# Dispensing peristaltic pump with display

## Who needs it, and why
Laboratories fill bottles, vials and plates with measured doses all day. They need a bench pump that doses by volume or time, shows its settings, and lets a technician change the tube between samples.

## Goals
- Flow from 0.5 to 600 mL/min of watery liquid, against up to 1.5 bar.
- Doses repeat within 2% after calibration.
- Only the tube touches the liquid. It comes out for the autoclave.
- The tube goes in from the front, without tools, while both its ends stay connected. No step of the change takes more than 35 N.
- Colour screen, keys and a knob, all in view above the work.

## Must fit
- Silicone pump tube size 15: bore 4.8 mm, outside 9.6 mm.
- Usual pump-head fixing: two M4 screws 63.5 mm apart, 12.7 mm below the rotor's axis.
- 230 V mains through an IEC C14 inlet.
- Foot switches and controllers with 9-pin D-sub plugs.

## Limits
- At most 180 mm wide, 350 mm deep and 280 mm high, with everything that sticks out except tube and cables.
- At most 7.5 kg, carried in one hand.
- IP31. Spills happen, and the outside is wiped with 70% ethanol.

## Making and cost
- 2,000 a year.
- Mid-priced: cost matters, but not ahead of dosing and cleaning.
- We build laboratory instruments. We can pay for tools for palm-sized pieces, but not for anything as large as the case.
- Final assembly is by hand, with ordinary bench tools.

**Design reasoning**

**What the tube asks for**

Everything starts at the tube. Its two walls are 4.8 mm together, and a roller must press them into less than that to seal. I set the gap between roller and bed at 3.75 mm, a squeeze of 1.05 mm or 22%. Play in the mechanism will open it to about 3.85 under load. I estimate the push of the flattened tube at 40 N, to be tested.

The number of rollers follows from how the tube gets in. One roller must seal before the last one lets go, so the bed must span more than 360 degrees divided by the number of rollers. Two rollers need over 180 degrees, and the ends of such a bed don't open when it lifts straight up. Four would work, but flex the tube once more each turn and take up more of its volume. I choose three, with a bed of 125 degrees.

The rollers are 12 mm across on a pitch radius of 17, so they run at radius 23 and the bed has radius 26.75. The tube's centre line lies at 21.95: 18.1 mm² x 138 mm is 2.5 mL a turn, less about 0.2 mL for each roller, which leaves 1.9 mL. So 600 mL/min needs about 320 rpm and 0.5 mL/min about 0.26 rpm. I rate the rotor at 400 rpm.

**Opening the head without tools**

The tube must enter as a loop, so the bed has to move away. A bed hinged at one side is simple, but lifts little near its hinge. With the pivot 40 mm out, level with the rotor's axis, the near end of the arc is only about 20 mm from it and the far end about 65 mm, so the far end travels over three times as far. The way in would be tight on one side and needlessly wide on the other.

I lift the whole bed instead. A lever turns a camshaft in the moving block, and a link ties its crank pin to the fixed base. Half a turn with an 8 mm throw lifts the block 15.9 mm. The tightest place is on the sloping flank of the bed's lip, 55 degrees from the top: 1.25 + 15.9 x cos 55 = 10.4 mm, enough for the tube. The lifted block still ends 7 mm below the foot of the sloping panel.

Shut, the crank stands 7 degrees past dead centre, so the tube's own push holds the lever on its stop with about 40 N x 0.63 mm = 25 N mm. It needs no latch. Two ribs in grooves guide the block, and two flanged bushes behind the base's wall keep it from tipping.

Rollers drag the tube toward the outlet, so each leg needs a clamp. Two sliding jaws share one spring between their crossed stems. Its 1 mm wire, 10 coils and 10 mm mean diameter give about 0.88 N/mm. Fitted 13.5 mm short of its free length it gives 12 N, with one jaw pulled 10 mm 21 N, and with both pulled 29 N.

**Turning it slowly and fast**

The speeds span more than a thousand to one. A geared DC motor needs feedback to crawl evenly, and its gears add lash to each dose. A stepper coupled straight to the rotor has neither trouble. I estimate 1.3 N m for a stiff tube at low speed, so I buy a NEMA 23 motor of 1.9 N m. The rotor's 3 mm tang wears a polyurethane boot 5.2 mm thick, squeezed into a 5 mm slot in the coupling. That takes out the lash and still lets the head pull off forwards.

Motor and head meet in one aluminium plate with a bell on its back. The plate is die-cast, because milling it from solid would turn most of the block into chips. Both registers are then bored in one set-up, which keeps motor and rotor in line. A drain hole and groove lead spilled liquid out of the bell.

**A case within 180 mm**

An 80 mm head beside a 132 mm control panel makes 212 mm, which is too wide. So the panel sits above the head and leans back 22 degrees. The case is 152 mm wide.

A moulded case is beyond our tooling. I use stainless 304, laser-cut and folded, which also takes ethanol. Panel, front and floor are one 1.5 mm blank, so two folds place screen and head. The rear panel is spot-welded to the floor in a lap. A 1.2 mm cover closes top and sides with seven M4 screws a side. Vents are 2.4 mm wide, under the 2.5 mm that IP3X allows. A clear polyester film seals the screen opening, under an embossed key overlay.

The handle is 8 mm rod. At 7.5 kg, taken as a simple beam over its 96 mm span, it sees 75 x 96 / 4 = 1,800 N mm, or 36 MPa. It stands 45 mm high, which leaves 45 - 4 = 41 mm for the fingers; at 25 mm they would have only 21.

Motor and head pull the centre of mass forward. Measured from the cover's front edge, I estimate the case's sheets at 2.36 kg and 127 mm, the motor with its plate at 1.33 kg and 58 mm, the head at 0.44 kg and 35 mm ahead of the edge, and the rest at 0.51 kg and 141 mm. That gives (300 + 77 - 15 + 72) / 4.64 = about 94 mm, and there I put the handle's middle. Centred on the flat top, some 40 mm further back, it would let the pump hang nose down, slip from the hand and break a foot.

**Pieces of the head**

Base, support block and compression block are injection-moulded in PPS with 40% glass. It is stiff enough to hold the gap, and ethanol doesn't trouble it. The tools are palm-sized. The moulding needs draft and walls near 3 mm; bearing seats, camshaft bore and anchor-pin hole are cut afterwards, since draft would spoil their fits. The clamps are acetal, which slides well. Shafts, axles, rollers, lever and bushes are turned from stainless; discs, crank and bronze link are laser-cut and reamed.

I buy the bearings, motor, 24 V 50 W supply, 3.5 inch display, encoder, switches, inlet and screws. One board sits behind the panel, the other on the rear panel, with the 9-pin socket soldered to it.

**Putting it together**

The rotor is pressed up first, then crank, camshaft and lever go into the compression block. Link, clamps, rotor and mounting screws go into the base, the two front blocks follow together, and the bushes are screwed in from behind. In the case, rear panel, nuts and standoffs come first, then the motor with its plate, the control board with films and knob, the supply, driver board, inlet and wiring, and last the cover. The finished head goes on with its two M4 screws, reached by a key through holes in its front.

**Check against the brief**

- Flow: by volume, 400 rpm gives about 760 mL/min. At that speed I estimate only 0.5 N m from the motor, so a stiff tube's 1.3 N m would stall it; that takes a supply of higher voltage and well over 50 W, as 1.3 N m at 400 rpm is already 54 W at the shaft. With silicone tube, 600 mL/min is to be tested, and so is 0.5 mL/min.
- 1.5 bar and 2% repeatability: to be tested. The gap has no adjustment, so variation in the tube's wall goes straight into the squeeze, and the bed overlaps the roller pitch by only 5 degrees. If either fails, the bed's radius or arc has to change.
- Only the tube is wetted, and it comes out for the autoclave: met.
- Tube change: to be tested. With both clamps pulled, each takes 29 N by calculation, and the 6 N left must cover friction and the spring's tolerance. The lever should stay well under 10 N with silicone tube.
- Screen, keys and knob above the head: met.
- Tube, head screws (63.5 mm apart, 12.7 mm below the axis), mains inlet and 9-pin socket: met.
- Size: met, at 158 mm wide over the screw heads, 309 mm deep from the head's pegs to the mains switch, and 272 mm high over the handle. The limits are 180, 350 and 280 mm.
- Mass: met by estimate, at 4.64 kg in the sum above against 7.5 kg. I rate the pump at 6.8 kg and expect the parts to come out lighter; it is still to be weighed.
- Carrying in one hand: to be tested before release. The handle leaves 41 mm for the fingers, and its middle stands over the centre of mass by estimate.
- IP31: vents met, drip test to be done. The two flange seams at the panel's foot rely on sealant.
- Ethanol: met for steel, PPS and polyester. The ABS knob, stressed by its set screw, needs a wipe test, and so do the plate's paint and the seam sealant.
- Assembly: by hand, with a bench press for the rotor, crank and pins, whose press forces are still to be worked out.
- Cost: not costed. Parts, tools and labour must be priced for 2,000 a year before release.

One weak spot remains in the lever. At the core of its M5 thread, 22 N on the grip, my allowance for a stiff tube, gives 22 x 42 / 6.4 = about 145 MPa. Forced with 35 N it comes to about 230 MPa, past the 190 MPa or so at which annealed 303 can yield, so the lever must become a harder steel, such as 17-4 PH. And when open, only the lever's own weight keeps it down, against a slight push from the block's. It needs a detent there, which isn't in the model yet.

design.py (build123d, millimetres) builds the pieces and their assembly, and ends with product, the parts list, where each made piece names the folder of its shop programs. Its other words: bodies: what moves as one, the first standing still; joins: how the copies of a body hold; joints: a tree, each at 0 in the pose drawn; after: joints that move first; holds_by: the pair that keeps a setting, or hand, or load; stops: copies that meet at the end of a range; loops: pins that close a linkage; followers: pushed along until they touch; springs: their two ends; order: each copy with the way it comes from, and how far; show: about six seconds of the product at work; in_place: wound, tied or threaded where it sits; yearly: how many are made in a year; spec: the ratings, loads, sizes and flows of such a product; harnesses: wires and cables with their ends, holds and runs, cut to length. Part 1 of 3:

FILE: design.py
"""Dispensing peristaltic pump: a stainless bench drive with display, and a quick-loading three-roller head."""
from functools import cache
from math import atan2, cos, degrees, pi, radians, sin, tan

from build123d import *


# Case
WIDTH, DEPTH, TOP, FOOT_H = 152, 240, 223, 20
SHEET, BEND_R, COVER_T, COVER_R = 1.5, 1.5, 1.2, 11.2
KNEE, SLOPE, OVERHANG = 140, 22, 3
FRONT, REAR = OVERHANG, DEPTH - OVERHANG
INSIDE, CEILING, FLOOR = WIDTH / 2 - COVER_T, TOP - COVER_T, FOOT_H + SHEET
STRIP = INSIDE - SHEET - BEND_R
SCREW_IN = 9.5
FLANGE, FLANGE_END, FLANGE_SHORT, LAP = 18, 12, 0.5, 16
EAR, EAR_PLAY = 10.5, 0.3  # above the flanges, the panels fill the cover's shoulders
LOW_SCREW, KNEE_SCREW, HIGH_SCREW, FLOOR_SCREW = 54, 121, 194, 51
CHASSIS_TOP = CEILING - 0.7
HANDLE_D, HANDLE_Y, HANDLE_SPAN, HANDLE_H, HANDLE_R, HANDLE_TAP = 8, 46, 96, 45, 8, 8  # its middle stands over the centre of mass
FOOT_D, FOOT_X, FOOT_IN, FOOT_FLOOR = 28, 60, 24, 6
FEET = [(s * FOOT_X, y) for y in (FOOT_IN, DEPTH - FOOT_IN) for s in (-1, 1)]
M4_NUT_HOLE, M3_NUT_HOLE, M4_CLEAR, M3_CLEAR, LOCK = 5.4, 4.2, 4.5, 3.4, 0.5
VENT_W, VENT_L, VENT_PITCH = 2.4, 24, 7
REAR_VENTS = [(k * VENT_PITCH, z) for z in (64, 96) for k in range(-8, -2)] + [(k * VENT_PITCH, 203) for k in range(-6, 7)]
FLOOR_VENTS = [(k * VENT_PITCH, 70) for k in range(-6, 7)]
DRAFT, DEEP_DRAFT = 1, 0.6

# Front panel: x across, y up the slope from the knee, z outward
PANEL = Plane((0, FRONT, KNEE), (1, 0, 0), (0, -cos(radians(SLOPE)), sin(radians(SLOPE))))
OVERLAY, OVERLAY_R, FILM, WINDOW_T, PANEL_MID = (132, 72), 5, 0.28, 0.2, 44
SCREEN, SCREEN_AT, PANE = (70, 52), (-10.5, PANEL_MID), (74, 57)
KEY, KEY_R, KEY_RISE = 8.5, 1.5, 0.4
KEY_HOLE, KEY_FIELD, KEY_H, KEY_TRAVEL = (10, 12, 2), (13, 46, 3), 8.5, 0.25  # the overlay spans a field of three keys, 0.1 above the plungers
KEY_MID, KEY_PITCH, KEY_OUT = 40, 15, 44.5
KEYS = [(SCREEN_AT[0] + s * KEY_OUT, KEY_MID + k * KEY_PITCH) for s in (-1, 1) for k in (1, 0, -1)]
KNOB_AT, KNOB_D, KNOB_H, KNOB_LIFT, KNOB_PUSH, BUSH_HOLE, NUT_ROOM = (53.5, KEY_MID), 17, 11, 1.2, 0.5, 7.2, 13
KNOB_FLAT, KNOB_SCREW_Z = 1.5, 6.2  # the set screw lies on the far side
ENCODER_ROOM, ENCODER_FLOOR, DOME_D, DOME_T = (10.2, 10.2, 4.5), 1, 10, 0.05  # inside the bought encoder
DETENTS, STAR_R, STAR_ROOT, STAR_H = 20, 4, 3.6, 3.5
LEAF, LEAF_Y, LEAF_Z, LEAF_NOSE, LEAF_PRELOAD = (5.8, 0.2, 3), 4.4, 2, 0.8, 0.1
LEAVES = [Rot(0, 0, turn) * Pos(0, LEAF_Y, LEAF_Z) for turn in (0, 180)]
STANDOFF, PCB, DISPLAY_PINS, HEADER, DISPLAY_FEET = 8, 1.6, 29, 2.54, [(-35, 29), (35, 29)]
DISPLAY_HOLES = [(-SCREEN_AT[0] - x, y) for x, y in DISPLAY_FEET]
CONTROL, CONTROL_HOLES = (132, 72), [(x, y) for x in (-61, 61) for y in (-31, 31)]

# Electrics
DRIVER, DRIVER_Z, DRIVER_HOLES = (100, 64), 158, [(x, y) for x in (-45, 45) for y in (-27, 27)]
CHIP_AT, CHIP_H, SOCKET_AT, SOCKET_CUT, JACKS = (-14, 6), 1.1, (22, -21), (18.6, 9.4), [(-12.5, 0), (12.5, 0)]
SINK, SINK_BASE, SINK_FIN, SINK_FINS, SINK_LIFT, SINK_SCREWS = (16, 32, 15), 4.5, 1.2, 4, 1.5, (-12.5, 12.5)
SINK_HOLES = [(CHIP_AT[0], CHIP_AT[1] + y) for y in SINK_SCREWS]
SUPPLY, SUPPLY_Y, SUPPLY_LIFT, SUPPLY_SCREWS = (82, 99, 30), 161, 10, (-27.5, 27.5)
TIE_MOUNT = (12.5, 12.5, 3.5)
INLET_AT, INLET_CUT, INLET_SCREWS, ROCK = (36, 94), (27.5, 47.5), (-20, 20), 16
ROCKER_AT, TRUNNION, ROCKER_STEM, PLUNGER_D, PLUNGER_REACH = (0, 15, 1), (2, 13), (4, 4, 9), 2.4, 10
CLICK_WIRE, CLICK_FREE, CLICK_L, CLICK_RATE, PLUNGER_TRAVEL, BLADE_T, BLADE_SLOPE = 0.35, 7.2, 5.5, 2.5, 0.6, 0.5, 20
WELL = ROCKER_STEM[2] * sin(radians(ROCK / 2)) + ROCKER_STEM[0] / 2 * cos(radians(ROCK / 2))  # its walls stop the rocker's stem
RIDGE = (PLUNGER_REACH * cos(radians(BLADE_SLOPE + ROCK / 2)) + PLUNGER_D / 2) / cos(radians(BLADE_SLOPE))
WELL_DEEP = RIDGE + WELL * tan(radians(BLADE_SLOPE)) + BLADE_T
EARTH_AT, EARTH_RING, TABS = (-2, 94), SHEET + LOCK + 3.2, {"L": (-8, 4), "N": (8, 4), "PE": (0, -6)}

# Head: x across, y back from its front face, z up from the rotor's axis
AXIS_Z, HEAD_DEPTH, PLATE_T = 72.5, 60, 7
GASKET_T, GASKET_GAP = 0.5, 0.4
HEAD_Y = FRONT - GASKET_GAP - PLATE_T - HEAD_DEPTH
HALF, LOWER_HALF, CROWN, BELLY, WAIST = 40, 38, 44.5, -38.5, -13
CROWN_R, SHOULDER_R, BELLY_R, EDGE_R, WALL, PLAY = 58, 16, 9, 2.5, 3, 0.2
SEAM_Z, SEAM_R, TRAY_D, SLIT_Z = 9, 105, 18, 2  # the seam follows the label's lower edge
HOOD_D, CHANNEL, GROOVE, BLOCK_D, BASE_D, BASE_WALL = 17.5, (20.5, 27.5), (30.5, 34.5), 39, 43, 4
FRONT_PORT, REAR_PORT, PORT_W = (6, 13), (51, 57), 5
RECESS, RECESS_IN, LABEL_TOP, LABEL_T = 0.5, 4.5, 24.5, 0.2
PEG_X, PEG_D, PEG_H, SHAFT_HOLE = 18.5, 6, 2, 13
NOTICE, NOTICE_Z = (48, 14), -28.5
MOUNTS = [(-31.75, -12.7), (31.75, -12.7)]  # easy-load head standard: M4, 63.5 apart, 12.7 below the axis
SPIGOT_D, SPIGOT_L = 22, 2.5  # centres the head in the mounting plate
COLUMNS, COLUMN_D, PILOT, RETAINER = [(-21.5, -19), (21.5, -19)], 15, 2.4, (6.5, 0.8)
GUIDE_X, GUIDE_W, GUIDE_DEEP, GUIDE_Z, SLIDES, SLIDE_D, SLIDE_PLAY = 20, 3, 2, (13, 39), [(-29, 8.5), (29, 8.5)], 6, 0.07

# Rotor and bed, for size 15 pump tube: the rollers close its two 2.4 walls to 3.85
TUBE_D, TUBE_BORE, GAP = 9.6, 4.8, 3.75  # the tube lifts the block a further 0.1, through the play of camshaft, link and slides
ROLLERS, ROLLER_D, ROLLER_L, ROLLER_PITCH, ROLLER_EDGE = 3, 12, 19, 17, 0.4
TRACK_R = ROLLER_PITCH + ROLLER_D / 2
BED_R, BED_ARC, LEG_X, LIP, LIP_ARC = TRACK_R + GAP, 125, 36, 2.5, 110
RAMPS, RAMP_T = (-32, 0, 32), 2.4
DISC_D, DISC_T, DISC_SEAT, SPAN = 43, 3, 12.5, (19.5, 39.5)
TUBE_Y, BENCH = sum(SPAN) / 2, TUBE_D / 2 - AXIS_Z
TUBE_ENDS = [(-136, 10, BENCH + 1), (153, 9, BENCH + 0.1)]
MAIN, SMALL, FRONT_BEARING = (10, 19, 5), (4, 9, 4), 7  # bearings 6800 and 684
SHAFT_ENDS, SHAFT_WAIST, TANG, TANG_L, SLOT, FRONT_SLOT = (1, 67), 13.4, 3, 7, 3.5, 5
AXLE_END, AXLE_WAIST, ROLLER_BORE, ROLLER_FLOAT = 3, 5, 7.8, 0.1
TIGHT, RUNNING = 0.03, 0.04  # interference of press fits, and play of pins in reamed holes
NIP, SLIP = 0.005, 0.01  # of each bearing, the ring that turns against the load is tight and the other slides
MAIN_SEAT, END_FLOAT = MAIN[1] + SLIP, 0.2
ROLLER_ANGLES = [45 + k * 360 / ROLLERS for k in range(ROLLERS)]
TUBE_WALL, PINCH_AT = (TUBE_D - TUBE_BORE) / 2, ROLLER_ANGLES[-1] - 270
PINCH = [(0, 0.1), (5, 0.1), (10, 0.2), (15, 1.4), (20, 3.3), (25, 4.3), (30, 4.6), (35, TUBE_BORE)]  # degrees from the upper roller, and the height of the bore there

# Lever: a link ties its crank pin down to the base, so half a turn lifts the block by twice the throw
CAM_Z, CAM_D, CAM_SEAT, CAM_FLAT, THROW, PAST_CENTRE = 33, 9, 7, 2.5, 8, 7
LEVER_TILT = 3.5  # the grip rises a little from the camshaft
LEVER_Y, LEVER_L, ROD_D, GRIP_D, GRIP_L = sum(CHANNEL) / 2, 50.5, 6, 8, 11.5
CAM_ENDS, LEVER_THREAD, LEVER_PITCH, LEVER_SEAT, SPOT_FACE, LEVER_TAIL, RUN_OUT = (HOOD_D + 0.5, BASE_D - PLAY), 5, 0.8, 2.5, 6.5, 3.7, 1.3
PIN_D, PIN_L, ANCHOR_L, LINK_L, EYE_R, HUB_R = 4, 6, 14, 22.5, 4, 6.5
ANCHOR_HOLE = PIN_D - 0.01  # a light press on the ISO 2338 m6 pin, as filled PPS hardly stretches
PIN_X, PIN_Z = THROW * sin(radians(PAST_CENTRE)), CAM_Z + THROW * cos(radians(PAST_CENTRE))
ANCHOR_Z, LIFT = PIN_Z - (LINK_L ** 2 - PIN_X ** 2) ** 0.5, 2 * (PIN_Z - CAM_Z)

# Tube clamps: their stems cross, the right over the left, and one spring between the hooks draws both jaws in
CLAMP_Y, CLAMP_TOP, CLAMP_OUT, CLAMP_IN, CLAMP_PULL = (7, 56), -18.5, 45, 2, 10
CLAMP_Z, STEM_H, STEM_T, HOOK_X, HOOK_T, HOOK_Y = -30, 5, 9, 19, 4, 29.5
SEAT_X, SEAT_RIB, JAW_X, NOTCH, LEAD_IN = 28, 0.7, 38, 3.5, 30
SPRING_D, SPRING_WIRE, SPRING_COILS, SPRING_FREE, SPRING_Y = 11, 1, 10, 51.5, 37.2  # 12 N on the tube, 21 N pulled
SPRING_L = 2 * HOOK_X

# Drive
PLATE, PLATE_R, PLATE_SCREWS = (80, 72), 4, [(x, z) for x in (-34.5, 34.5) for z in (-30.5, 30.5)]
BELL_L, BELL_CUT, REGISTER, REGISTER_DEEP, BELL_TAP = 32, 59, 38.1, 2.5, 9
MOTOR_HOLES = [(x, z) for x in (-23.57, 23.57) for z in (-23.57, 23.57)]  # NEMA 23, with the 38.1 register
MOTOR, MOTOR_L, MOTOR_FLANGE, MOTOR_SHAFT, MOTOR_FLAT, MOTOR_PLUG = 57, 76, 5, (8, 21), 3.5, 20
COUPLING_D, COUPLING_L, COUPLING_SLOT, COUPLING_BORE, SET_SCREW_AT = 16, 24.5, 7.5, 14.2, 18
JAWS, BOOT, BOOT_SLOT = 5, (12, 5.2, 6.8), (9.4, 2.8)  # the boot is stretched over the tang and squeezed between the coupling's jaws
DRAIN_D, DRAIN_Z = 3, -16.5

UP = (Align.CENTER, Align.CENTER, Align.MIN)
DOWN = (Align.CENTER, Align.CENTER, Align.MAX)


def across(y):
    """The plane y = const, with x and z as its axes; it faces the front."""
    return Plane.XZ.offset(-y)


def prism(sketch, start, end, taper=0):
    """A sketch in x and z, drawn from y = start to y = end and narrowing on the way."""
    return extrude(across(start) * sketch, abs(end - start), (0, end - start, 0), taper=taper, mode=Mode.PRIVATE)


def turned(*outline):
    """A round piece from its outline of (diameter, z)."""
    with BuildPart() as piece:
        with BuildSketch(Plane.XZ):
            Polygon(*[(d / 2, z) for d, z in outline], align=None)
        revolve(axis=Axis.Z)
    return piece.part


def bore(places, d, start, end, d_end=None, mode=Mode.SUBTRACT):
    """Round holes, or with Mode.ADD bosses, along y at the places (x, z)."""
    shape = turned((0, start), (d, start), (d_end or d, end), (0, end))
    add([Location((x, 0, z), (-90, 0, 0)) * shape for x, z in places], mode=mode)


# ---------------------------------------------------------------- case

def slope_y(z, behind=0):
    """Where the sloping panel lies at the height z, or a line so far behind it."""
    return FRONT + (z - KNEE) * tan(radians(SLOPE)) + behind / cos(radians(SLOPE))


COVER_SCREWS = [(slope_y(HIGH_SCREW, SCREW_IN), HIGH_SCREW), (FRONT + SCREW_IN, KNEE_SCREW), (FRONT + SCREW_IN, LOW_SCREW),
                (FLOOR_SCREW, FOOT_H + SCREW_IN), (DEPTH - FLOOR_SCREW, FOOT_H + SCREW_IN), (REAR - SCREW_IN, LOW_SCREW), (REAR - SCREW_IN, HIGH_SCREW)]
CHASSIS = [(slope_y(CHASSIS_TOP), CHASSIS_TOP, 0), (FRONT, KNEE, SLOPE), (FRONT, FOOT_H, 90), (REAR - SHEET, FOOT_H, 0)]  # y, z and fold of each corner
REAR_PANEL = [(REAR - LAP, FLOOR, 0), (REAR, FLOOR, 90), (REAR, CHASSIS_TOP, 0)]


def walls(corners):
    """For each wall: a plane on its outer face with y along it and z inward, the length of its flat part, and the folds at its ends."""
    for (*a, first), (*b, last) in zip(corners, corners[1:]):
        way = Vector(0, *b) - Vector(0, *a)
        backs = [(BEND_R + SHEET) * tan(radians(fold / 2)) for fold in (first, last)]
        yield Plane(Vector(0, *a) + way.normalized() * backs[0], (1, 0, 0), Vector(1, 0, 0).cross(way)), way.length - sum(backs), first, last


def upright(plane):
    return abs(plane.y_dir.Z) > 0.5


def wall_outline(plane, length, first, last):
    with BuildSketch() as wall:
        Rectangle(2 * STRIP, length, align=(Align.CENTER, Align.MIN))
        if upright(plane) and not (first and last):
            with Locations((0, length - EAR / 2 if first else EAR / 2)):
                Rectangle(2 * (INSIDE - EAR_PLAY), EAR)
            fillet(wall.vertices().group_by(Axis.Y)[-1 if first else 0], COVER_R - COVER_T - EAR_PLAY)
    return wall.sketch


def flange_outline(plane, length, first, last):
    """A side flange as (along the wall, out from its bend), mitred where it meets another."""
    rise = FLANGE - BEND_R - SHEET
    short, mitre = (FLANGE_END, 0) if upright(plane) else (0, 90)
    start, end = FLANGE_SHORT if first else short, length - (FLANGE_SHORT if last else short)
    return [(start, 0), (end, 0), (end - rise * tan(radians((last or mitre) / 2)), rise), (start + rise * tan(radians((first or mitre) / 2)), rise)]


@cache
def bell_opening():
    with BuildSketch() as opening:
        RectangleRounded(BELL_CUT, BELL_CUT, 5)
        with Locations((0, MOUNTS[0][1])):
            SlotCenterToCenter(2 * MOUNTS[1][0], 6)
    return opening.sketch


@cache
def cutouts():
    """What is cut from panel, front, floor and rear, in its place."""
    with BuildSketch() as panel:
        with Locations(SCREEN_AT):
            RectangleRounded(PANE[0] + 0.4, PANE[1] + 0.4, 1)
        with Locations(KEYS):
            RectangleRounded(*KEY_HOLE)
        with Locations(KNOB_AT):
            Circle(BUSH_HOLE / 2)
        with Locations([(x, PANEL_MID + y) for x, y in CONTROL_HOLES]):
            Circle(M3_NUT_HOLE / 2)
    with BuildSketch() as front:
        with Locations((0, AXIS_Z)):
            add(bell_opening())
            with Locations(PLATE_SCREWS):
                Circle(M4_NUT_HOLE / 2)
    with BuildSketch() as floor:
        with Locations(FEET):
            Circle(M4_NUT_HOLE / 2)
        with Locations([(0, SUPPLY_Y + y) for y in SUPPLY_SCREWS]):
            Circle(M3_CLEAR / 2)
        with Locations(FLOOR_VENTS):
            SlotOverall(VENT_L, VENT_W, 90)
    with BuildSketch() as rear:
        with Locations(INLET_AT):
            RectangleRounded(*INLET_CUT, 1)
            with Locations([(x, 0) for x in INLET_SCREWS]):
                Circle(M3_NUT_HOLE / 2)
        with Locations((0, DRIVER_Z)):
            with Locations(DRIVER_HOLES):
                Circle(M3_NUT_HOLE / 2)
            with Locations(SOCKET_AT):
                RectangleRounded(*SOCKET_CUT, 2.5)  # D-sub, shell E
                with Locations(JACKS):
                    Circle(M3_CLEAR / 2)
        with Locations(EARTH_AT):
            Circle(2)
        with Locations(REAR_VENTS):
            SlotOverall(VENT_L, VENT_W, 90)
    return [PANEL * panel.sketch, across(FRONT) * front.sketch, Plane.XY.offset(FOOT_H) * floor.sketch, across(REAR) * rear.sketch]


def folded(corners, openings):
    """A strip folded at its corners, with flanges for the cover along its sides."""
    outer = BEND_R + SHEET
    with BuildPart() as sheet:
        for plane, length, first, last in walls(corners):
            extrude(plane * wall_outline(plane, length, first, last), SHEET, plane.z_dir)
            if last:
                with BuildSketch(plane * Pos(0, length, 0) * Plane.XZ.location):
                    Rectangle(2 * STRIP, SHEET, align=(Align.CENTER, Align.MIN))
                revolve(axis=Axis(plane.from_local_coords((0, length, outer)), (1, 0, 0)), revolution_arc=last)
            outline = flange_outline(plane, length, first, last)
            for side in (-1, 1) if length > LAP else ():
                with BuildSketch(plane * Pos(side * STRIP, outline[0][0], outer) * Plane.XZ.location):
                    Circle(outer)
                    Circle(BEND_R, mode=Mode.SUBTRACT)
                    with Locations((side * outer / 2, -outer / 2)):
                        Rectangle(outer, outer, mode=Mode.INTERSECT)
                extrude(amount=outline[0][0] - outline[1][0])
                with BuildSketch(plane * Pos(side * (INSIDE - SHEET / 2), 0, outer) * Plane.YZ.location):
                    Polygon(*outline, align=None)
                extrude(amount=SHEET / 2, both=True)
        for sketch in openings:
            extrude(sketch, SHEET, both=True, mode=Mode.SUBTRACT)
        with BuildSketch(Plane.YZ):
            with Locations(COVER_SCREWS):
                Circle(M4_NUT_HOLE / 2)
        extrude(amount=INSIDE, both=True, mode=Mode.SUBTRACT)
    return sheet.part


def make_chassis():
    return folded(CHASSIS, cutouts()[:3])


def make_rear_panel():
    return folded(REAR_PANEL, cutouts()[3:])


def make_seam_seal():
    """Fills the gap between two flanges' bends at the knee; the fold's axis is x."""
    outer = BEND_R + SHEET
    with BuildPart() as seal:
        for side in (-1, 1):
            with BuildSketch(Rot(side * SLOPE / 2, 0, 0) * across(side * FLANGE_SHORT).location):
                Circle(outer)
                Rectangle(outer, outer, align=(Align.MIN, Align.MAX), mode=Mode.INTERSECT)
        loft()
    return seal.part


def make_cover():
    with BuildPart() as cover:
        with BuildSketch(Plane.XZ):
            RectangleRounded(WIDTH, 2 * TOP, COVER_R)
            RectangleRounded(2 * INSIDE, 2 * CEILING, COVER_R - COVER_T, mode=Mode.SUBTRACT)
        extrude(amount=-DEPTH)
        with BuildSketch(Plane.YZ):
            peak = slope_y(CEILING) - OVERHANG
            Polygon((0, FOOT_H), (DEPTH, FOOT_H), (DEPTH, TOP), (peak, TOP), (peak, CEILING), (0, KNEE), align=None)
            with Locations(COVER_SCREWS):
                Circle(M4_CLEAR / 2, mode=Mode.SUBTRACT)
        extrude(amount=WIDTH, both=True, mode=Mode.INTERSECT)
        with Locations((0, HANDLE_Y, TOP), (0, HANDLE_Y + HANDLE_SPAN, TOP)):
            Hole(M4_CLEAR / 2, COVER_T)
    return cover.part


def make_handle():
    with BuildPart() as handle:
        with BuildLine(Plane.YZ):
            FilletPolyline((0, 0), (0, HANDLE_H), (HANDLE_SPAN, HANDLE_H), (HANDLE_SPAN, 0), radius=HANDLE_R)
        with BuildSketch():
            Circle(HANDLE_D / 2)
        sweep()
        with Locations((0, 0), (0, HANDLE_SPAN)):
            Cylinder(2, HANDLE_TAP, align=UP, mode=Mode.SUBTRACT)
            Cylinder(1.65, HANDLE_TAP + 2, align=UP, mode=Mode.SUBTRACT)
    return handle.part


def make_foot():
    with BuildPart() as foot:
        Cone(FOOT_D / 2 - 0.5, FOOT_D / 2, FOOT_H, align=UP)
        fillet(foot.edges().sort_by(Axis.Z)[0], 2)
        Cone(7.5, 7, FOOT_H - FOOT_FLOOR, align=UP, mode=Mode.SUBTRACT)
        Hole(M4_CLEAR / 2)
    return foot.part


# ---------------------------------------------------------------- panel and boards

@cache
def overlay_blank():
    with BuildSketch() as blank:
        with Locations((0, PANEL_MID)):
            RectangleRounded(*OVERLAY, OVERLAY_R)
        with Locations(SCREEN_AT):
            RectangleRounded(*SCREEN, 1, mode=Mode.SUBTRACT)  # the clear film under it closes the window
        with Locations(KNOB_AT):
            Circle(NUT_ROOM / 2, mode=Mode.SUBTRACT)
    return blank.sketch


@cache
def window_blank():
    """The overlay's clear bottom layer, which seals the panel across the screen."""
    with BuildSketch() as blank:
        with Locations((0, PANEL_MID)):
            RectangleRounded(*OVERLAY, OVERLAY_R)
        with Locations(KEYS[1], KEYS[4]):
            RectangleRounded(*KEY_FIELD, mode=Mode.SUBTRACT)
        with Locations(KNOB_AT):
            Circle(NUT_ROOM / 2, mode=Mode.SUBTRACT)
    return blank.sketch


def make_window_film():
    with BuildPart() as film:
        extrude(window_blank(), WINDOW_T)
    return film.part


def key_pads():
    with BuildSketch() as pads:
        with Locations(KEYS):
            RectangleRounded(KEY + 2 * KEY_RISE, KEY + 2 * KEY_RISE, KEY_R + KEY_RISE)
    return pads.sketch


def make_overlay():
    with BuildPart() as overlay:
        extrude(overlay_blank(), FILM)
        extrude(Plane.XY.offset(FILM) * key_pads(), KEY_RISE, taper=45)
        extrude(key_pads(), KEY_RISE, taper=45, mode=Mode.SUBTRACT)
    return overlay.part


@cache
def knob_room():
    with BuildPart() as room:
        Cone(KNOB_D / 2 - 1.6, KNOB_D / 2 - 1.9, KNOB_H - 1.7, align=UP)
        with Locations((0, 0, 3.3)):
            Cone(4.4, 4.55, KNOB_H - 5, align=UP, mode=Mode.SUBTRACT)
        with BuildSketch(Plane.XY.offset(3.3)):  # lug for the set screw
            Rectangle(6, KNOB_D, align=(Align.CENTER, Align.MAX))
        extrude(amount=KNOB_H, taper=-DRAFT, mode=Mode.SUBTRACT)
        with BuildSketch():  # takes the encoder's 6 mm shaft, flatted to 4.5
            Circle(3.13)
            with Locations((0, -KNOB_FLAT - 0.13)):
                Rectangle(7, 3, align=(Align.CENTER, Align.MAX), mode=Mode.SUBTRACT)
        extrude(amount=KNOB_H - 1.7, taper=DEEP_DRAFT)
    return room.part


def make_knob(tapped=True):
    with BuildPart() as knob:
        Cone(KNOB_D / 2, KNOB_D / 2 - 0.3, KNOB_H, align=UP)
        chamfer(knob.edges().sort_by(Axis.Z)[-1], 0.6)
        add(knob_room(), mode=Mode.SUBTRACT)
        with Locations((KNOB_D / 2, 0, KNOB_H)):  # pointer
            Box(7, 1, 0.4, align=DOWN, mode=Mode.SUBTRACT)
        if tapped:
            bore([(0, KNOB_SCREW_Z)], 3, -KNOB_D, 0)
    return knob.part


def bare_board(size, holes, lugs, lug_d):
    with BuildPart() as board:
        with BuildSketch():
            Rectangle(*size)
            with Locations(holes):
                Circle(1.6, mode=Mode.SUBTRACT)
            with Locations(lugs):
                Circle(lug_d / 2, mode=Mode.SUBTRACT)
        extrude(amount=PCB)
    return board.part


def make_control_board():
    return bare_board(CONTROL, CONTROL_HOLES + DISPLAY_HOLES, [(x - KNOB_AT[0], KNOB_AT[1] - PANEL_MID) for x in (-5.6, 5.6)], 2.6)


def make_driver_board():
    return bare_board(DRIVER, DRIVER_HOLES + SINK_HOLES, [(x + SOCKET_AT[0], SOCKET_AT[1]) for x, _ in JACKS], 3.2)


@cache
def sink_section():
    with BuildSketch() as section:
        Rectangle(SINK[0], SINK_BASE, align=(Align.CENTER, Align.MIN))
        with GridLocations((SINK[0] - SINK_FIN) / (SINK_FINS - 1), 0, SINK_FINS, 1):
            Rectangle(SINK_FIN, SINK[2], align=(Align.CENTER, Align.MIN))
    return section.sketch


def make_heat_sink():
    with BuildPart() as sink:
        add(prism(sink_section(), -SINK[1] / 2, SINK[1] / 2))
        with Locations([(0, y) for y in SINK_SCREWS]):
            Hole(1.5)
    return sink.part


# ---------------------------------------------------------------- drive

def drain_groove():
    """Leads what gets into the bell, or behind the head, down the plate's face."""
    with BuildPart() as groove:
        with BuildSketch():
            Trapezoid(DRAIN_D + 2, 1, 70, align=(Align.CENTER, Align.MIN))
        extrude(amount=-PLATE[1] / 2)
    return groove.part


def make_mounting_plate(machined=True):
    """Its front face lies at y = 0; the bell on its back carries the motor."""
    with BuildPart() as plate:
        with BuildSketch(mode=Mode.PRIVATE) as rim:
            RectangleRounded(*PLATE, PLATE_R)
        with BuildSketch(mode=Mode.PRIVATE) as pocket:
            RectangleRounded(PLATE[0] - 2 * WALL, PLATE[1] - 2 * WALL, 2)
            with Locations([(1.04 * x, 1.04 * z) for x, z in PLATE_SCREWS]):
                Circle(6, mode=Mode.SUBTRACT)
            with Locations([(x + x / abs(x) * 3, z) for x, z in MOUNTS]):
                SlotCenterToCenter(6, 9, mode=Mode.SUBTRACT)
        with BuildSketch(mode=Mode.PRIVATE) as webs:
            for angle in (45, 135):
                Rectangle(62, 3.6, rotation=angle)
        add(prism(rim.sketch, 0, PLATE_T, DRAFT))
        add(prism(pocket.sketch, PLATE_T, BASE_WALL), mode=Mode.SUBTRACT)
        bore([(0, 0)], 45, 0, BELL_L, 43.5, Mode.ADD)
        bore(MOTOR_HOLES, 9.6, 0, BELL_L, 8.4, Mode.ADD)
        add(prism(webs.sketch, 0, BELL_L - 1, DRAFT))
        bore([(0, 0)], 36.3, BASE_WALL, BELL_L, 37.4)
        bore([(0, 0)], SPIGOT_D - 0.8, 0, BASE_WALL, SPIGOT_D - 0.5)
        bore(MOTOR_HOLES, 5, 0, 15, 4.2)
        bore([(0, DRAIN_Z)], DRAIN_D - 0.3, 0, BASE_WALL, DRAIN_D)
        add(drain_groove(), mode=Mode.SUBTRACT)
        bore(PLATE_SCREWS, M4_CLEAR, 0, PLATE_T)
        bore(PLATE_SCREWS, 9, 0, 2.25, M4_CLEAR)
        if machined:
            bore([(0, 0)], SPIGOT_D, 0, BASE_WALL)
            bore([(0, 0)], REGISTER, BELL_L - REGISTER_DEEP, BELL_L)
            bore(MOTOR_HOLES, 4, BELL_L - BELL_TAP, BELL_L)
            bore(MOTOR_HOLES, 3.3, BELL_L - BELL_TAP - 2, BELL_L)
            bore(MOUNTS, 4, 0, PLATE_T)
    return plate.part


@cache
def gasket_blank():
    with BuildSketch() as blank:
        RectangleRounded(*PLATE, PLATE_R)
        add(bell_opening(), mode=Mode.SUBTRACT)
        with Locations(PLATE_SCREWS):
            Circle(M4_CLEAR / 2, mode=Mode.SUBTRACT)
    return blank.sketch


def make_gasket():
    with BuildPart() as gasket:
        extrude(gasket_blank(), GASKET_T)
    return gasket.part


def make_coupling():
    with BuildPart() as coupling:
        Cylinder(COUPLING_D / 2, COUPLING_L, align=UP)
        chamfer(coupling.edges().filter_by(GeomType.CIRCLE), 0.5)
        with Locations((0, 0, COUPLING_L)):
            Hole(MOTOR_SHAFT[0] / 2, COUPLING_BORE)
            Hole(MOTOR_SHAFT[0] / 2 - 0.1, COUPLING_BORE + 0.6)
        Box(COUPLING_D, JAWS, COUPLING_SLOT, align=UP, mode=Mode.SUBTRACT)
        with Locations(Location((0, 0, SET_SCREW_AT), (0, 90, 0))):
            Cylinder(2, COUPLING_D, align=UP, mode=Mode.SUBTRACT)
    return coupling.part


def make_tang_boot():
    with BuildPart() as boot:
        with BuildSketch():
            RectangleRounded(*BOOT[:2], 1)
        extrude(amount=BOOT[2])
        chamfer(boot.edges().group_by(Axis.Z)[-1], 0.5)
        Box(*BOOT_SLOT, BOOT[2], align=UP, mode=Mode.SUBTRACT)
    return boot.part


# ---------------------------------------------------------------- head: mouldings

@cache
def head_outline(inset=0):
    lean = (CROWN - WAIST) * tan(radians(DEEP_DRAFT))
    with BuildSketch() as outline:
        right = [(LOWER_HALF, BELLY), (LOWER_HALF, WAIST - 4), (HALF, WAIST - 1.5), (HALF - lean, CROWN)]
        Polygon(*right, *[(-x, z) for x, z in right[::-1]], align=None)
        with BuildSketch(mode=Mode.INTERSECT):
            with Locations((0, CROWN - CROWN_R)):
                Circle(CROWN_R)
            Rectangle(2 * WIDTH, -2 * BELLY, align=(Align.CENTER, Align.MAX))
        for low, high, r in ((0, CROWN - 1, SHOULDER_R), (BELLY - 1, BELLY + 1, BELLY_R), (WAIST - 5, WAIST, 4)):
            fillet([v for v in outline.vertices() if low < v.Y < high and abs(v.X) > 30 and abs(v.Y) > 1], r)
        if inset:
            offset(amount=-inset)
    return outline.sketch


@cache
def below_seam(gap):
    with BuildSketch() as disc:
        with Locations((0, SEAM_Z - SEAM_R)):
            Circle(SEAM_R + gap)
    return disc.sketch


@cache
def tray_room(gap):
    """The support block's share of the head's front: under the seam, and sloping down toward the tube."""
    with BuildPart() as room:
        with BuildSketch(Plane.YZ):
            Polygon((-5, CROWN), (-5, 2 * BELLY), (TRAY_D, 2 * BELLY), (TRAY_D, SLIT_Z + WALL - TRAY_D + gap), (WALL + gap, SLIT_Z), (WALL + gap, CROWN), align=None)
        extrude(amount=2 * HALF, both=True)
        add(prism(below_seam(gap), -5, TRAY_D), mode=Mode.INTERSECT)
    return room.part


@cache
def arch(radius, leg, arc=BED_ARC):
    """The bed's outline: an arc, its two tangents, and the legs."""
    half = radians(arc / 2)
    x, z = radius * sin(half), radius * cos(half)
    right = [(x, z), (leg - 0.15, z - (leg - 0.15 - x) * tan(half)), (leg + 0.05, WAIST - 1)]
    with BuildSketch() as outline:
        with BuildLine():
            ThreePointArc((-x, z), (0, radius), (x, z))
            Polyline(*right, *[(-u, v) for u, v in right[::-1]])
        make_face()
    return outline.sketch


def slab(y0, y1, narrows):
    """A drafted slice of the head between two depths, narrowing upward (1) or downward (-1)."""
    lean = narrows * (CROWN - WAIST + 2) * tan(radians(DEEP_DRAFT)) / 2
    with BuildPart() as piece:
        with BuildSketch(Plane.YZ):
            Polygon((y0 - lean, WAIST - 1), (y1 + lean, WAIST - 1), (y1 - lean, CROWN + 1), (y0 + lean, CROWN + 1), align=None)
        extrude(amount=HALF + 1, both=True)
    return piece.part


@cache
def hood_room():
    return slab(WALL, HOOD_D, 1) & prism(head_outline(WALL), 0, TRAY_D)


@cache
def bed_room():
    """The bed, with a lip at each end that keeps the tube on the rollers."""
    return prism(arch(BED_R - LIP, LEG_X, LIP_ARC), HOOD_D - 1, HEAD_DEPTH) + prism(arch(BED_R, LEG_X), *SPAN)


def cross_ribs(top):
    """Two ribs that stand on the bed's back, at the guides."""
    with BuildSketch() as ribs:
        with Locations((-GUIDE_X, 16), (GUIDE_X, 16)):
            Trapezoid(GUIDE_W + 0.2, top - 16, 90 - DEEP_DRAFT, align=(Align.CENTER, Align.MIN))
    return ribs.sketch


def cam_bore(reamed, mode=Mode.SUBTRACT):
    front, rear = (CAM_D, CAM_D) if reamed else (CAM_D - 0.9, CAM_D - 0.4)
    bore([(0, CAM_Z)], front, HOOD_D - 1, BASE_D, rear, mode)


def make_compression_block(reamed=True):
    back = arch(BED_R + WALL, HALF - 2)
    with BuildSketch() as stops:  # the lever lies on these, shut and open
        add(cross_ribs(CROWN))
        with Locations(Location((0, CAM_Z), LEVER_TILT) * Pos(0, -ROD_D / 2)):
            Rectangle(2 * HALF, HALF, align=(Align.CENTER, Align.MIN), mode=Mode.SUBTRACT)
        add(back)
    with BuildSketch() as ties:
        add(cross_ribs(CROWN + 2))
        with Locations((0, CAM_Z)):
            Circle(CAM_D / 2 + 2)
            Trapezoid(CAM_D + 4.3, CAM_Z - BED_R + 1, 89, align=(Align.CENTER, Align.MAX))
        add(back)
    with BuildSketch() as skirt:  # bears on the base, and leaves room for the crank
        add(back)
        Rectangle(2 * (THROW + 5.5), 2 * CROWN, mode=Mode.SUBTRACT)
    with BuildSketch() as guides:
        with Locations((-GUIDE_X, GUIDE_Z[0]), (GUIDE_X, GUIDE_Z[0])):
            Rectangle(GUIDE_W, GUIDE_Z[1] - GUIDE_Z[0], align=(Align.CENTER, Align.MIN))
    with BuildPart() as block:
        add(prism(head_outline(), 0, BLOCK_D))
        fillet(block.faces().sort_by(Axis.Y)[0].edges(), EDGE_R)
        add(prism(skirt.sketch, BLOCK_D, BASE_D - SLIDE_PLAY, DEEP_DRAFT))
        add(prism(guides.sketch, BLOCK_D, BASE_D + GUIDE_DEEP - SLIDE_PLAY, DEEP_DRAFT))
        bore(SLIDES, 7, BLOCK_D, BASE_D - SLIDE_PLAY, 6.8, Mode.ADD)
        bore([(0, CAM_Z)], CAM_D + 3, BLOCK_D, CAM_ENDS[1] - DISC_T - 0.1, mode=Mode.ADD)  # thrust face for the crank
        split(bisect_by=Plane.XY.offset(WAIST))
        add([hood_room(), tray_room(PLAY), bed_room()], mode=Mode.SUBTRACT)
        for span, keep in ((CHANNEL, stops), (GROOVE, ties)):
            add(slab(*span, -1) - prism(keep.sketch, 0, BLOCK_D), mode=Mode.SUBTRACT)
        add(prism(head_outline(RECESS_IN), 0, RECESS), mode=Mode.SUBTRACT)
        cam_bore(reamed)
        bore(SLIDES, PILOT, GROOVE[1] - 1, BASE_D)
        add(port(FRONT_PORT), mode=Mode.SUBTRACT)
    return block.part


def port(span):
    """A window in the head's crown."""
    with BuildPart() as window:
        with BuildSketch(Plane.XY.offset(CROWN + 1)):
            with Locations((0, sum(span) / 2)):
                Rectangle(PORT_W, span[1] - span[0])
        extrude(amount=-WALL - 2, taper=2)
    return window.part


@cache
def support_form():
    """The support block's drafted outside, before it is hollowed and trimmed."""
    with BuildPart() as form:
        add(prism(head_outline(), BASE_D, 0, DEEP_DRAFT))
        fillet(form.faces().sort_by(Axis.Y)[0].edges(), EDGE_R)
    return form.part


@cache
def ramp():
    """A rib on the bearing's boss that leads the tube up over the rotor's disc."""
    foot, end, root = WALL + 2.4, SPAN[0] - DISC_T - 1, MAIN[1] / 2 + 1.5
    with BuildPart() as rib:
        with BuildSketch(Plane.YZ):
            Polygon((foot + 1, root), (end, root), (end, TRACK_R), (end - 1, TRACK_R), (foot + 1, root + 1), align=None)
        extrude(amount=RAMP_T / 2, both=True)
    return rib.part


def make_support_block(seat=MAIN_SEAT):
    inside = HOOK_X + HOOK_T + CLAMP_IN + 0.4
    with BuildSketch() as sill:  # the clamps press the tube against its two ribbed seats
        with Locations((0, BELLY - 1)):
            Rectangle(2 * SEAT_X, CLAMP_Z - BELLY + 4.5, align=(Align.CENTER, Align.MIN))
        with Locations((0, BELLY + WALL - 0.4)):
            Rectangle(2 * inside, HALF, align=(Align.CENTER, Align.MIN), mode=Mode.SUBTRACT)
    with BuildSketch() as shelf:  # the hooks slide on its edge, and stop at its tongue
        with Locations((0, CLAMP_Z + 1)):
            Rectangle(2 * inside + 2, 1.6)
    with BuildSketch() as notice:
        with Locations((0, NOTICE_Z)):
            SlotOverall(*NOTICE)
    with BuildSketch() as ribs:
        for x, z in COLUMNS:
            with Locations((x / 2, z / 2)):
                Rectangle(Vector(x, z).length, 1.8, rotation=degrees(atan2(z, x)))
    with BuildPart() as support:
        add(support_form() & tray_room(0))
        add(prism(head_outline(WALL), TRAY_D, WALL, DEEP_DRAFT), mode=Mode.SUBTRACT)
        add(prism(sill.sketch, BASE_D, 1, -DEEP_DRAFT) & support_form())
        bore([(s * SEAT_X, CLAMP_Z + z) for s in (-1, 1) for z in (-2, 2)], 2 * SEAT_RIB + 0.8, 1, BASE_D, 2 * SEAT_RIB, Mode.ADD)
        add(prism(shelf.sketch, SPRING_Y - SPRING_D / 2 - 0.4, 1, -DEEP_DRAFT)
            - [Pos(s * (HOOK_X - CLAMP_PULL + HALF / 2), HOOK_Y - PLAY + HALF / 2, CLAMP_Z) * Box(HALF, HALF, HALF, mode=Mode.PRIVATE) for s in (-1, 1)])
        add(prism(ribs.sketch, WALL, 10, DEEP_DRAFT))
        add(prism(below_seam(0), WALL, WALL + 0.4) & Rot(-90, 0, 0) * Cylinder(12.5, 10, mode=Mode.PRIVATE))
        bore([(0, 0)], 25, WALL + 0.4, FRONT_BEARING + MAIN[2], 24.6, Mode.ADD)
        add([Rot(0, angle, 0) * ramp() for angle in RAMPS])
        bore(COLUMNS, 7, WALL, COLUMN_D + 1.5, 6.5, Mode.ADD)
        for x in (-PEG_X, PEG_X):
            with Locations(Location((x, 0, 0), (90, 0, 0))):
                Cone(PEG_D / 2, PEG_D / 2 - 0.2, PEG_H, align=UP)
        fillet(support.edges().group_by(Axis.Y)[0], 1.5)
        bore([(0, 0)], SHAFT_HOLE, 0, WALL)
        bore([(0, 0)], 16.5, WALL, FRONT_BEARING, 16.7)
        bore([(0, 0)], seat, FRONT_BEARING - END_FLOAT, FRONT_BEARING + MAIN[2])
        bore([(0, 0)], MAIN[1] - 1, FRONT_BEARING + MAIN[2] - 1, FRONT_BEARING + MAIN[2], MAIN[1] + 1)
        bore(COLUMNS, PILOT - 0.15, WALL + 1, COLUMN_D + 1.5, PILOT + 0.1)
        bore(MOUNTS, M4_CLEAR, 0, WALL)
        add(prism(notice.sketch, 0, RECESS), mode=Mode.SUBTRACT)
    return support.part


@cache
def clamp_track():
    """Two lanes, each open at its own clamp's side."""
    with BuildSketch() as track:
        for side in (-1, 1):
            with Locations((side * (HALF - HOOK_X - HOOK_T - CLAMP_IN - 0.5), CLAMP_Z + side * (STEM_H + PLAY) / 2)):
                Rectangle(2 * HALF, STEM_H + 2 * PLAY)
    return track.sketch


@cache
def link_pocket():
    with BuildSketch() as pocket:
        with Locations((HUB_R + 1, ANCHOR_Z - EYE_R - 1)):
            RectangleRounded(HUB_R + THROW + EYE_R + 2, CROWN, 5, align=(Align.MAX, Align.MIN))
    return pocket.sketch


@cache
def base_room():
    """What is cored out of the base from behind."""
    floor = BASE_D + BASE_WALL
    with BuildSketch() as pad:
        offset(clamp_track(), 2.4, kind=Kind.INTERSECTION)
    with BuildSketch() as collar:
        offset(link_pocket(), WALL)
    with BuildSketch() as ribs:
        with Locations((0, MOUNTS[0][1])):
            Rectangle(2 * HALF, 2.4)
        Rectangle(2.4, PIN_Z - 4, align=(Align.CENTER, Align.MIN))
    with BuildPart() as room:
        add(prism(head_outline(WALL), HEAD_DEPTH, floor, DEEP_DRAFT))
        for sketch, height in ((pad, STEM_T - 1.5), (collar, 2.2), (ribs, 3.5)):
            add(prism(sketch.sketch, floor, floor + height, DRAFT), mode=Mode.SUBTRACT)
        bore([(0, 0)], 25, floor, HEAD_DEPTH, 24.5)
        bore([(0, ANCHOR_Z)], 10, floor, BASE_D + ANCHOR_L, 9.6)
        bore([(0, 0)], COUPLING_D + 1.5, floor + 4, HEAD_DEPTH, COUPLING_D + 1.8, Mode.ADD)
        bore(MOUNTS, 11.4, floor, HEAD_DEPTH, 11)
        bore(MOUNTS, RETAINER[0] + 0.4, HEAD_DEPTH - 10, HEAD_DEPTH, RETAINER[0] + 0.6, Mode.ADD)  # the screw's retainer travels here
        bore(COLUMNS, 5.9, COLUMN_D + 4.5, HEAD_DEPTH, 6.9, Mode.ADD)
    return room.part


def make_base(machined=True):
    with BuildSketch() as slots:
        with Locations([(x, z + LIFT / 2) for x, z in SLIDES]):
            SlotCenterToCenter(LIFT + 0.6, SLIDE_D + 2 * PLAY, 90)
    with BuildSketch() as grooves:
        with Locations((-GUIDE_X, GUIDE_Z[0] - 1), (GUIDE_X, GUIDE_Z[0] - 1)):
            Rectangle(GUIDE_W + PLAY, CROWN, align=(Align.CENTER, Align.MIN))
    with BuildPart() as base:
        add(prism(head_outline(), HEAD_DEPTH, BASE_D, DEEP_DRAFT))
        bore(COLUMNS, 9, COLUMN_D, BASE_D, 9.7, Mode.ADD)
        add([base_room(), port(REAR_PORT)], mode=Mode.SUBTRACT)
        with Locations(Location((0, HEAD_DEPTH, 0), (-90, 0, 0))):
            add(ring(COUPLING_D + 1.8, SPIGOT_D - 0.15, SPIGOT_L))
        add(prism(slots.sketch, BASE_D, BASE_D + BASE_WALL, DEEP_DRAFT), mode=Mode.SUBTRACT)
        add(prism(grooves.sketch, BASE_D, BASE_D + GUIDE_DEEP), mode=Mode.SUBTRACT)
        add(prism(link_pocket(), BASE_D, BASE_D + DISC_T + PLAY, DRAFT), mode=Mode.SUBTRACT)
        add(prism(clamp_track(), BASE_D, BASE_D + STEM_T, DEEP_DRAFT), mode=Mode.SUBTRACT)
        bore([(0, 0)], MAIN_SEAT if machined else MAIN_SEAT - 0.5, BASE_D, BASE_D + MAIN[2])
        bore([(0, 0)], MAIN[1] + 1, BASE_D, BASE_D + 1, MAIN[1] - 1)
        bore([(0, 0)], 16, BASE_D + MAIN[2], BASE_D + BASE_WALL + 4)
        bore(MOUNTS, M4_CLEAR + 0.1, BASE_D, HEAD_DEPTH, M4_CLEAR - 0.3)
        bore(COLUMNS, 6.7, COLUMN_D, COLUMN_D + 1.5)
        bore(COLUMNS, 3.2, COLUMN_D, COLUMN_D + 4.5)
        bore([(0, ANCHOR_Z)], PIN_D - 0.4, BASE_D, HEAD_DEPTH, PIN_D - 0.8)
        if machined:
            bore([(0, ANCHOR_Z)], ANCHOR_HOLE, BASE_D, HEAD_DEPTH)
    return base.part


def clamp_parting(side):
    return CLAMP_Z + side * PLAY / 2


def bar_pocket():
    """Cores the right finger bar from below, where the upper stem meets it."""
    with BuildPart() as pocket:
        with BuildSketch(Plane.XY.offset(CLAMP_Z - 2)):
            with Locations((CLAMP_OUT - 2.9, BASE_D + STEM_T - 2.5)):
                SlotOverall(8, 1.8, 90)
        extrude(amount=STEM_H, taper=DRAFT)
    return pocket.part


def clamp(side):
    """Drawn on the right; side 1 has its stem in the upper lane. A finger hooks the bar from below, between jaw and stem."""
    inner, (y0, y1), lead = LOWER_HALF + CLAMP_IN, CLAMP_Y, tan(radians(LEAD_IN))
    low, tail, face, back = CLAMP_Z - 2, -HOOK_X - HOOK_T, BASE_D + PLAY / 2, BASE_D + STEM_T - PLAY
    parting, tip = Plane.XY.offset(clamp_parting(side)), JAW_X - NOTCH * tan(radians(30))
    with BuildPart() as piece:
        with BuildSketch(Plane.XY.offset(CLAMP_Z + 2)) as foot:  # finger bar, with a lead-in for the tube
            Polygon((inner, y0 + 2.5 / lead), (inner + 2.5, y0), (CLAMP_OUT, y0), (CLAMP_OUT, y1), (inner, y1), align=None)
            fillet(foot.vertices(), 1.3)
        with BuildSketch(Plane.XY.offset(CLAMP_TOP)) as top:
            Polygon((inner + 0.2, y0 + 6), (inner + 1.8, y0 + 3), (inner + 3, y0 + 3), (inner + 3, y1 - 2), (inner + 0.2, y1 - 2), align=None)
            fillet(top.vertices(), 0.6)
        loft()
        extrude(foot.sketch, -4)
        fillet(piece.edges().group_by(Axis.Z)[0], 1)
        with BuildSketch(parting):  # jaw: a lead-in and a notch of 120 degrees, with a blunt ridge that lies between the seat's ribs
            Polygon((inner + 2, TUBE_Y - NOTCH - 1 - (inner + 2 - tip) / lead), (inner + 2, TUBE_Y + NOTCH + 1.5), (tip, TUBE_Y + NOTCH + 1.5), (tip, TUBE_Y + NOTCH),
                    (JAW_X, TUBE_Y), (tip, TUBE_Y - NOTCH), (tip, TUBE_Y - NOTCH - 1), align=None)
        extrude(amount=1.5, both=True, taper=20)
        with BuildSketch(parting):  # stem
            Polygon((tail, face), (inner + 3, face), (inner + 3, back), (tail, back), align=None)
        extrude(amount=STEM_H, dir=(0, 0, side), taper=DRAFT)
        with BuildSketch(parting.offset(side * STEM_H)):  # pockets core the stem
            with Locations(((inner - HOOK_X) / 2, (face + back) / 2)), GridLocations(15, 0, 4, 1):
                RectangleRounded(13.4, 4, 1)
        extrude(amount=STEM_H - 2, dir=(0, 0, -side), taper=DRAFT, mode=Mode.SUBTRACT)
        with BuildSketch(parting):  # hook
            Polygon((tail, HOOK_Y), (-HOOK_X, HOOK_Y), (-HOOK_X, face + 1), (tail, face + 1), align=None)
        extrude(amount=STEM_H, dir=(0, 0, side), taper=DRAFT)
        with BuildSketch(parting):  # its other half passes in front of the other stem
            Polygon((tail, HOOK_Y), (-HOOK_X, HOOK_Y), (-HOOK_X, face - 0.5), (tail, face - 0.5), align=None)
        extrude(amount=SPRING_D / 2, dir=(0, 0, -side), taper=DRAFT)
        with BuildSketch(parting):  # tongue for the spring
            with Locations((-(HOOK_X + CLAMP_PULL) / 2 - 1, SPRING_Y)):
                Trapezoid(SPRING_D - 2 * SPRING_WIRE - 0.8, HOOK_X - CLAMP_PULL, 87, rotation=-90)
        extrude(amount=1.5, both=True)
        with BuildSketch(Plane.XY.offset(low)):  # finger scallops
            with Locations([(CLAMP_OUT + 3.2, y0 + k * (y1 - y0) / 4) for k in (1, 2, 3)]):
                Circle(4.5)
        extrude(amount=CLAMP_TOP - low, taper=-DRAFT, mode=Mode.SUBTRACT)
    return piece.part


def make_right_clamp():
    return clamp(1) - bar_pocket()


def make_left_clamp():
    return mirror(clamp(-1), Plane.YZ)


@cache
def label_blank():
    with BuildSketch() as blank:
        add(head_outline(RECESS_IN + 0.4))
        add(below_seam(0.5), mode=Mode.SUBTRACT)
        with Locations((0, LABEL_TOP)):
            Rectangle(2 * HALF, CROWN, align=(Align.CENTER, Align.MIN), mode=Mode.SUBTRACT)
        fillet([v for v in blank.vertices() if v.Y < SEAM_Z or v.Y > LABEL_TOP - 0.01], 1)
    return blank.sketch


def make_label():
    with BuildPart() as label:
        extrude(label_blank(), LABEL_T)
    return label.part


# ---------------------------------------------------------------- head: metal

def shaft_outline():
    journal, seat, (first, last) = MAIN[0] + NIP, DISC_SEAT + TIGHT, SHAFT_ENDS
    shoulder = FRONT_BEARING + MAIN[2]
    return [(journal - 1, first), (journal, first + 0.5), (journal, shoulder), (seat - 0.4, shoulder), (seat, shoulder + 0.2), (seat, SPAN[0]), (SHAFT_WAIST, SPAN[0]),
            (SHAFT_WAIST, SPAN[1]), (seat, SPAN[1]), (seat, BASE_D - 0.2), (seat - 0.4, BASE_D), (journal, BASE_D), (journal, last - 0.5), (journal - 1, last)]

def make_rotor_shaft():
    first, last = SHAFT_ENDS
    with BuildPart() as shaft:
        add(turned((0, first), *shaft_outline(), (0, last)))
        with Locations((0, 0, first)):  # slot in the front end
            Box(SHAFT_WAIST, SLOT, FRONT_SLOT, align=UP, mode=Mode.SUBTRACT)
        with Locations([(0, s * (TANG + MAIN[0]) / 2, last) for s in (-1, 1)]):
            Box(SHAFT_WAIST, MAIN[0], TANG_L, align=DOWN, mode=Mode.SUBTRACT)
    return shaft.part


def make_rotor_disc():
    with BuildPart() as disc:
        Cylinder(DISC_D / 2, DISC_T, align=UP)
        Hole(DISC_SEAT / 2)
        with PolarLocations(ROLLER_PITCH, ROLLERS, ROLLER_ANGLES[0]):
            Hole(AXLE_END / 2)
    return disc.part


def make_roller():
    with BuildPart() as roller:
        Cylinder(ROLLER_D / 2, ROLLER_L)
        chamfer(roller.edges().filter_by(GeomType.CIRCLE), ROLLER_EDGE)
        with Locations((0, 0, ROLLER_L / 2), Location((0, 0, -ROLLER_L / 2), (180, 0, 0))):
            CounterBoreHole(ROLLER_BORE / 2, (SMALL[1] - NIP) / 2, SMALL[2])
    return roller.part


def axle_outline():
    """One half, from the tip to the middle."""
    span, end, journal, shoulder = (SPAN[1] - SPAN[0]) / 2, AXLE_END + TIGHT, SMALL[0] - SLIP, ROLLER_L / 2 - SMALL[2] - ROLLER_FLOAT
    return [(end - 0.6, span + DISC_T), (end, span + DISC_T - 0.3), (end, span), (journal, span), (journal, shoulder), (AXLE_WAIST, shoulder)]


def make_axle():
    half = axle_outline()
    return turned((0, -half[0][1]), *[(d, -z) for d, z in half], *half[::-1], (0, half[0][1]))


def camshaft_outline():
    (first, last), journal, seat = CAM_ENDS, CAM_D - RUNNING, CAM_SEAT + TIGHT
    return [(journal - 1, first), (journal, first + 0.5), (journal, last - DISC_T), (seat, last - DISC_T), (seat, last - 0.3), (seat - 0.6, last)]


def make_camshaft():
    """The flat for the crank faces the same way as the lever's hole."""
    with BuildPart() as camshaft:
        add(turned((0, CAM_ENDS[0]), *camshaft_outline(), (0, CAM_ENDS[1])))
        with Locations((CAM_FLAT + CAM_D / 2, 0, CAM_ENDS[1])):
            Box(CAM_D, CAM_D, DISC_T, align=DOWN, mode=Mode.SUBTRACT)
        with Locations(Location((CAM_D / 2, 0, LEVER_Y), (0, 90, 0))):
            CounterBoreHole(LEVER_THREAD / 2, SPOT_FACE / 2, CAM_D / 2 - LEVER_SEAT)
            Hole(LEVER_THREAD / 2 + 0.05, CAM_D / 2 - LEVER_SEAT + RUN_OUT)
    return camshaft.part


def crank_hole(stock=0):
    with BuildSketch() as hole:
        Circle(CAM_SEAT / 2 - stock)
        with PolarLocations(CAM_FLAT - stock + CAM_D / 2, 1, PAST_CENTRE + LEVER_TILT):
            Rectangle(CAM_D, CAM_D, mode=Mode.SUBTRACT)
    return hole.sketch


@cache
def crank_blank():
    with BuildSketch() as blank:
        lean = (HUB_R - EYE_R) / THROW
        out = (1 - lean ** 2) ** 0.5
        Circle(HUB_R)
        with Locations((0, THROW)):
            Circle(EYE_R)
        Polygon((HUB_R * out, HUB_R * lean), (EYE_R * out, THROW + EYE_R * lean), (-EYE_R * out, THROW + EYE_R * lean), (-HUB_R * out, HUB_R * lean), align=None)
    return blank.sketch


def make_crank():
    with BuildPart() as crank:
        extrude(crank_blank() - crank_hole(), DISC_T)
        with Locations((0, THROW)):
            Hole((PIN_D - TIGHT) / 2)
    return crank.part


def link_blank(hole):
    with BuildSketch() as blank:
        with Locations((0, LINK_L / 2)):
            SlotCenterToCenter(LINK_L, 2 * EYE_R, 90)
        with Locations((0, 0), (0, LINK_L)):
            Circle(hole / 2, mode=Mode.SUBTRACT)
    return blank.sketch


def make_link():
    with BuildPart() as link:
        extrude(link_blank(PIN_D + RUNNING), DISC_T)  # runs on two ISO 2338 pins
    return link.part


def lever_outline():
    rod, grip = ROD_D - RUNNING, LEVER_L - GRIP_L
    return [(LEVER_THREAD - 1, -LEVER_TAIL), (LEVER_THREAD, 0.5 - LEVER_TAIL), (LEVER_THREAD, LEVER_SEAT), (rod, LEVER_SEAT), (rod, grip),
            (GRIP_D - 0.8, grip), (GRIP_D, grip + 0.4), (GRIP_D, LEVER_L - 0.6), (GRIP_D - 1.2, LEVER_L)]


def make_lever():
    return turned((0, -LEVER_TAIL), *lever_outline(), (0, LEVER_L))


BUSH_L, BUSH_FLANGE = BASE_WALL + 2 * SLIDE_PLAY, (11, 1.5)


def make_slide_bush():
    d, t = BUSH_FLANGE
    return turned((3.2, 0), (SLIDE_D, 0), (SLIDE_D, BUSH_L), (d, BUSH_L), (d, BUSH_L + t), (3.2, BUSH_L + t))


def make_clamp_spring():
    return ring(SPRING_D - 2 * SPRING_WIRE, SPRING_D, SPRING_L)


# ---------------------------------------------------------------- bought parts

def ring(inside, outside, length):
    return turned((inside, 0), (outside, 0), (outside, length), (inside, length))


def pan_screw(d, length, head, height):
    with BuildPart() as screw:
        add(turned((0, -length), (0.78 * d, -length), (d, 0.12 * d - length), (d, 0), (head, 0), (head, height), (0, height)))
        fillet(screw.edges().sort_by(Axis.Z)[-1], 0.6 * height)
        with Locations((0, 0, height)):
            for size in ((d, 0.22 * d), (0.22 * d, d)):
                Box(*size, height / 2, align=DOWN, mode=Mode.SUBTRACT)
    return screw.part


def socket_screw(outline, top, key, deep):
    with BuildPart() as screw:
        add(turned(*outline))
        with BuildSketch(Plane.XY.offset(top)):
            RegularPolygon(key / 2, 6, major_radius=False)
        extrude(amount=-deep, mode=Mode.SUBTRACT)
    return screw.part
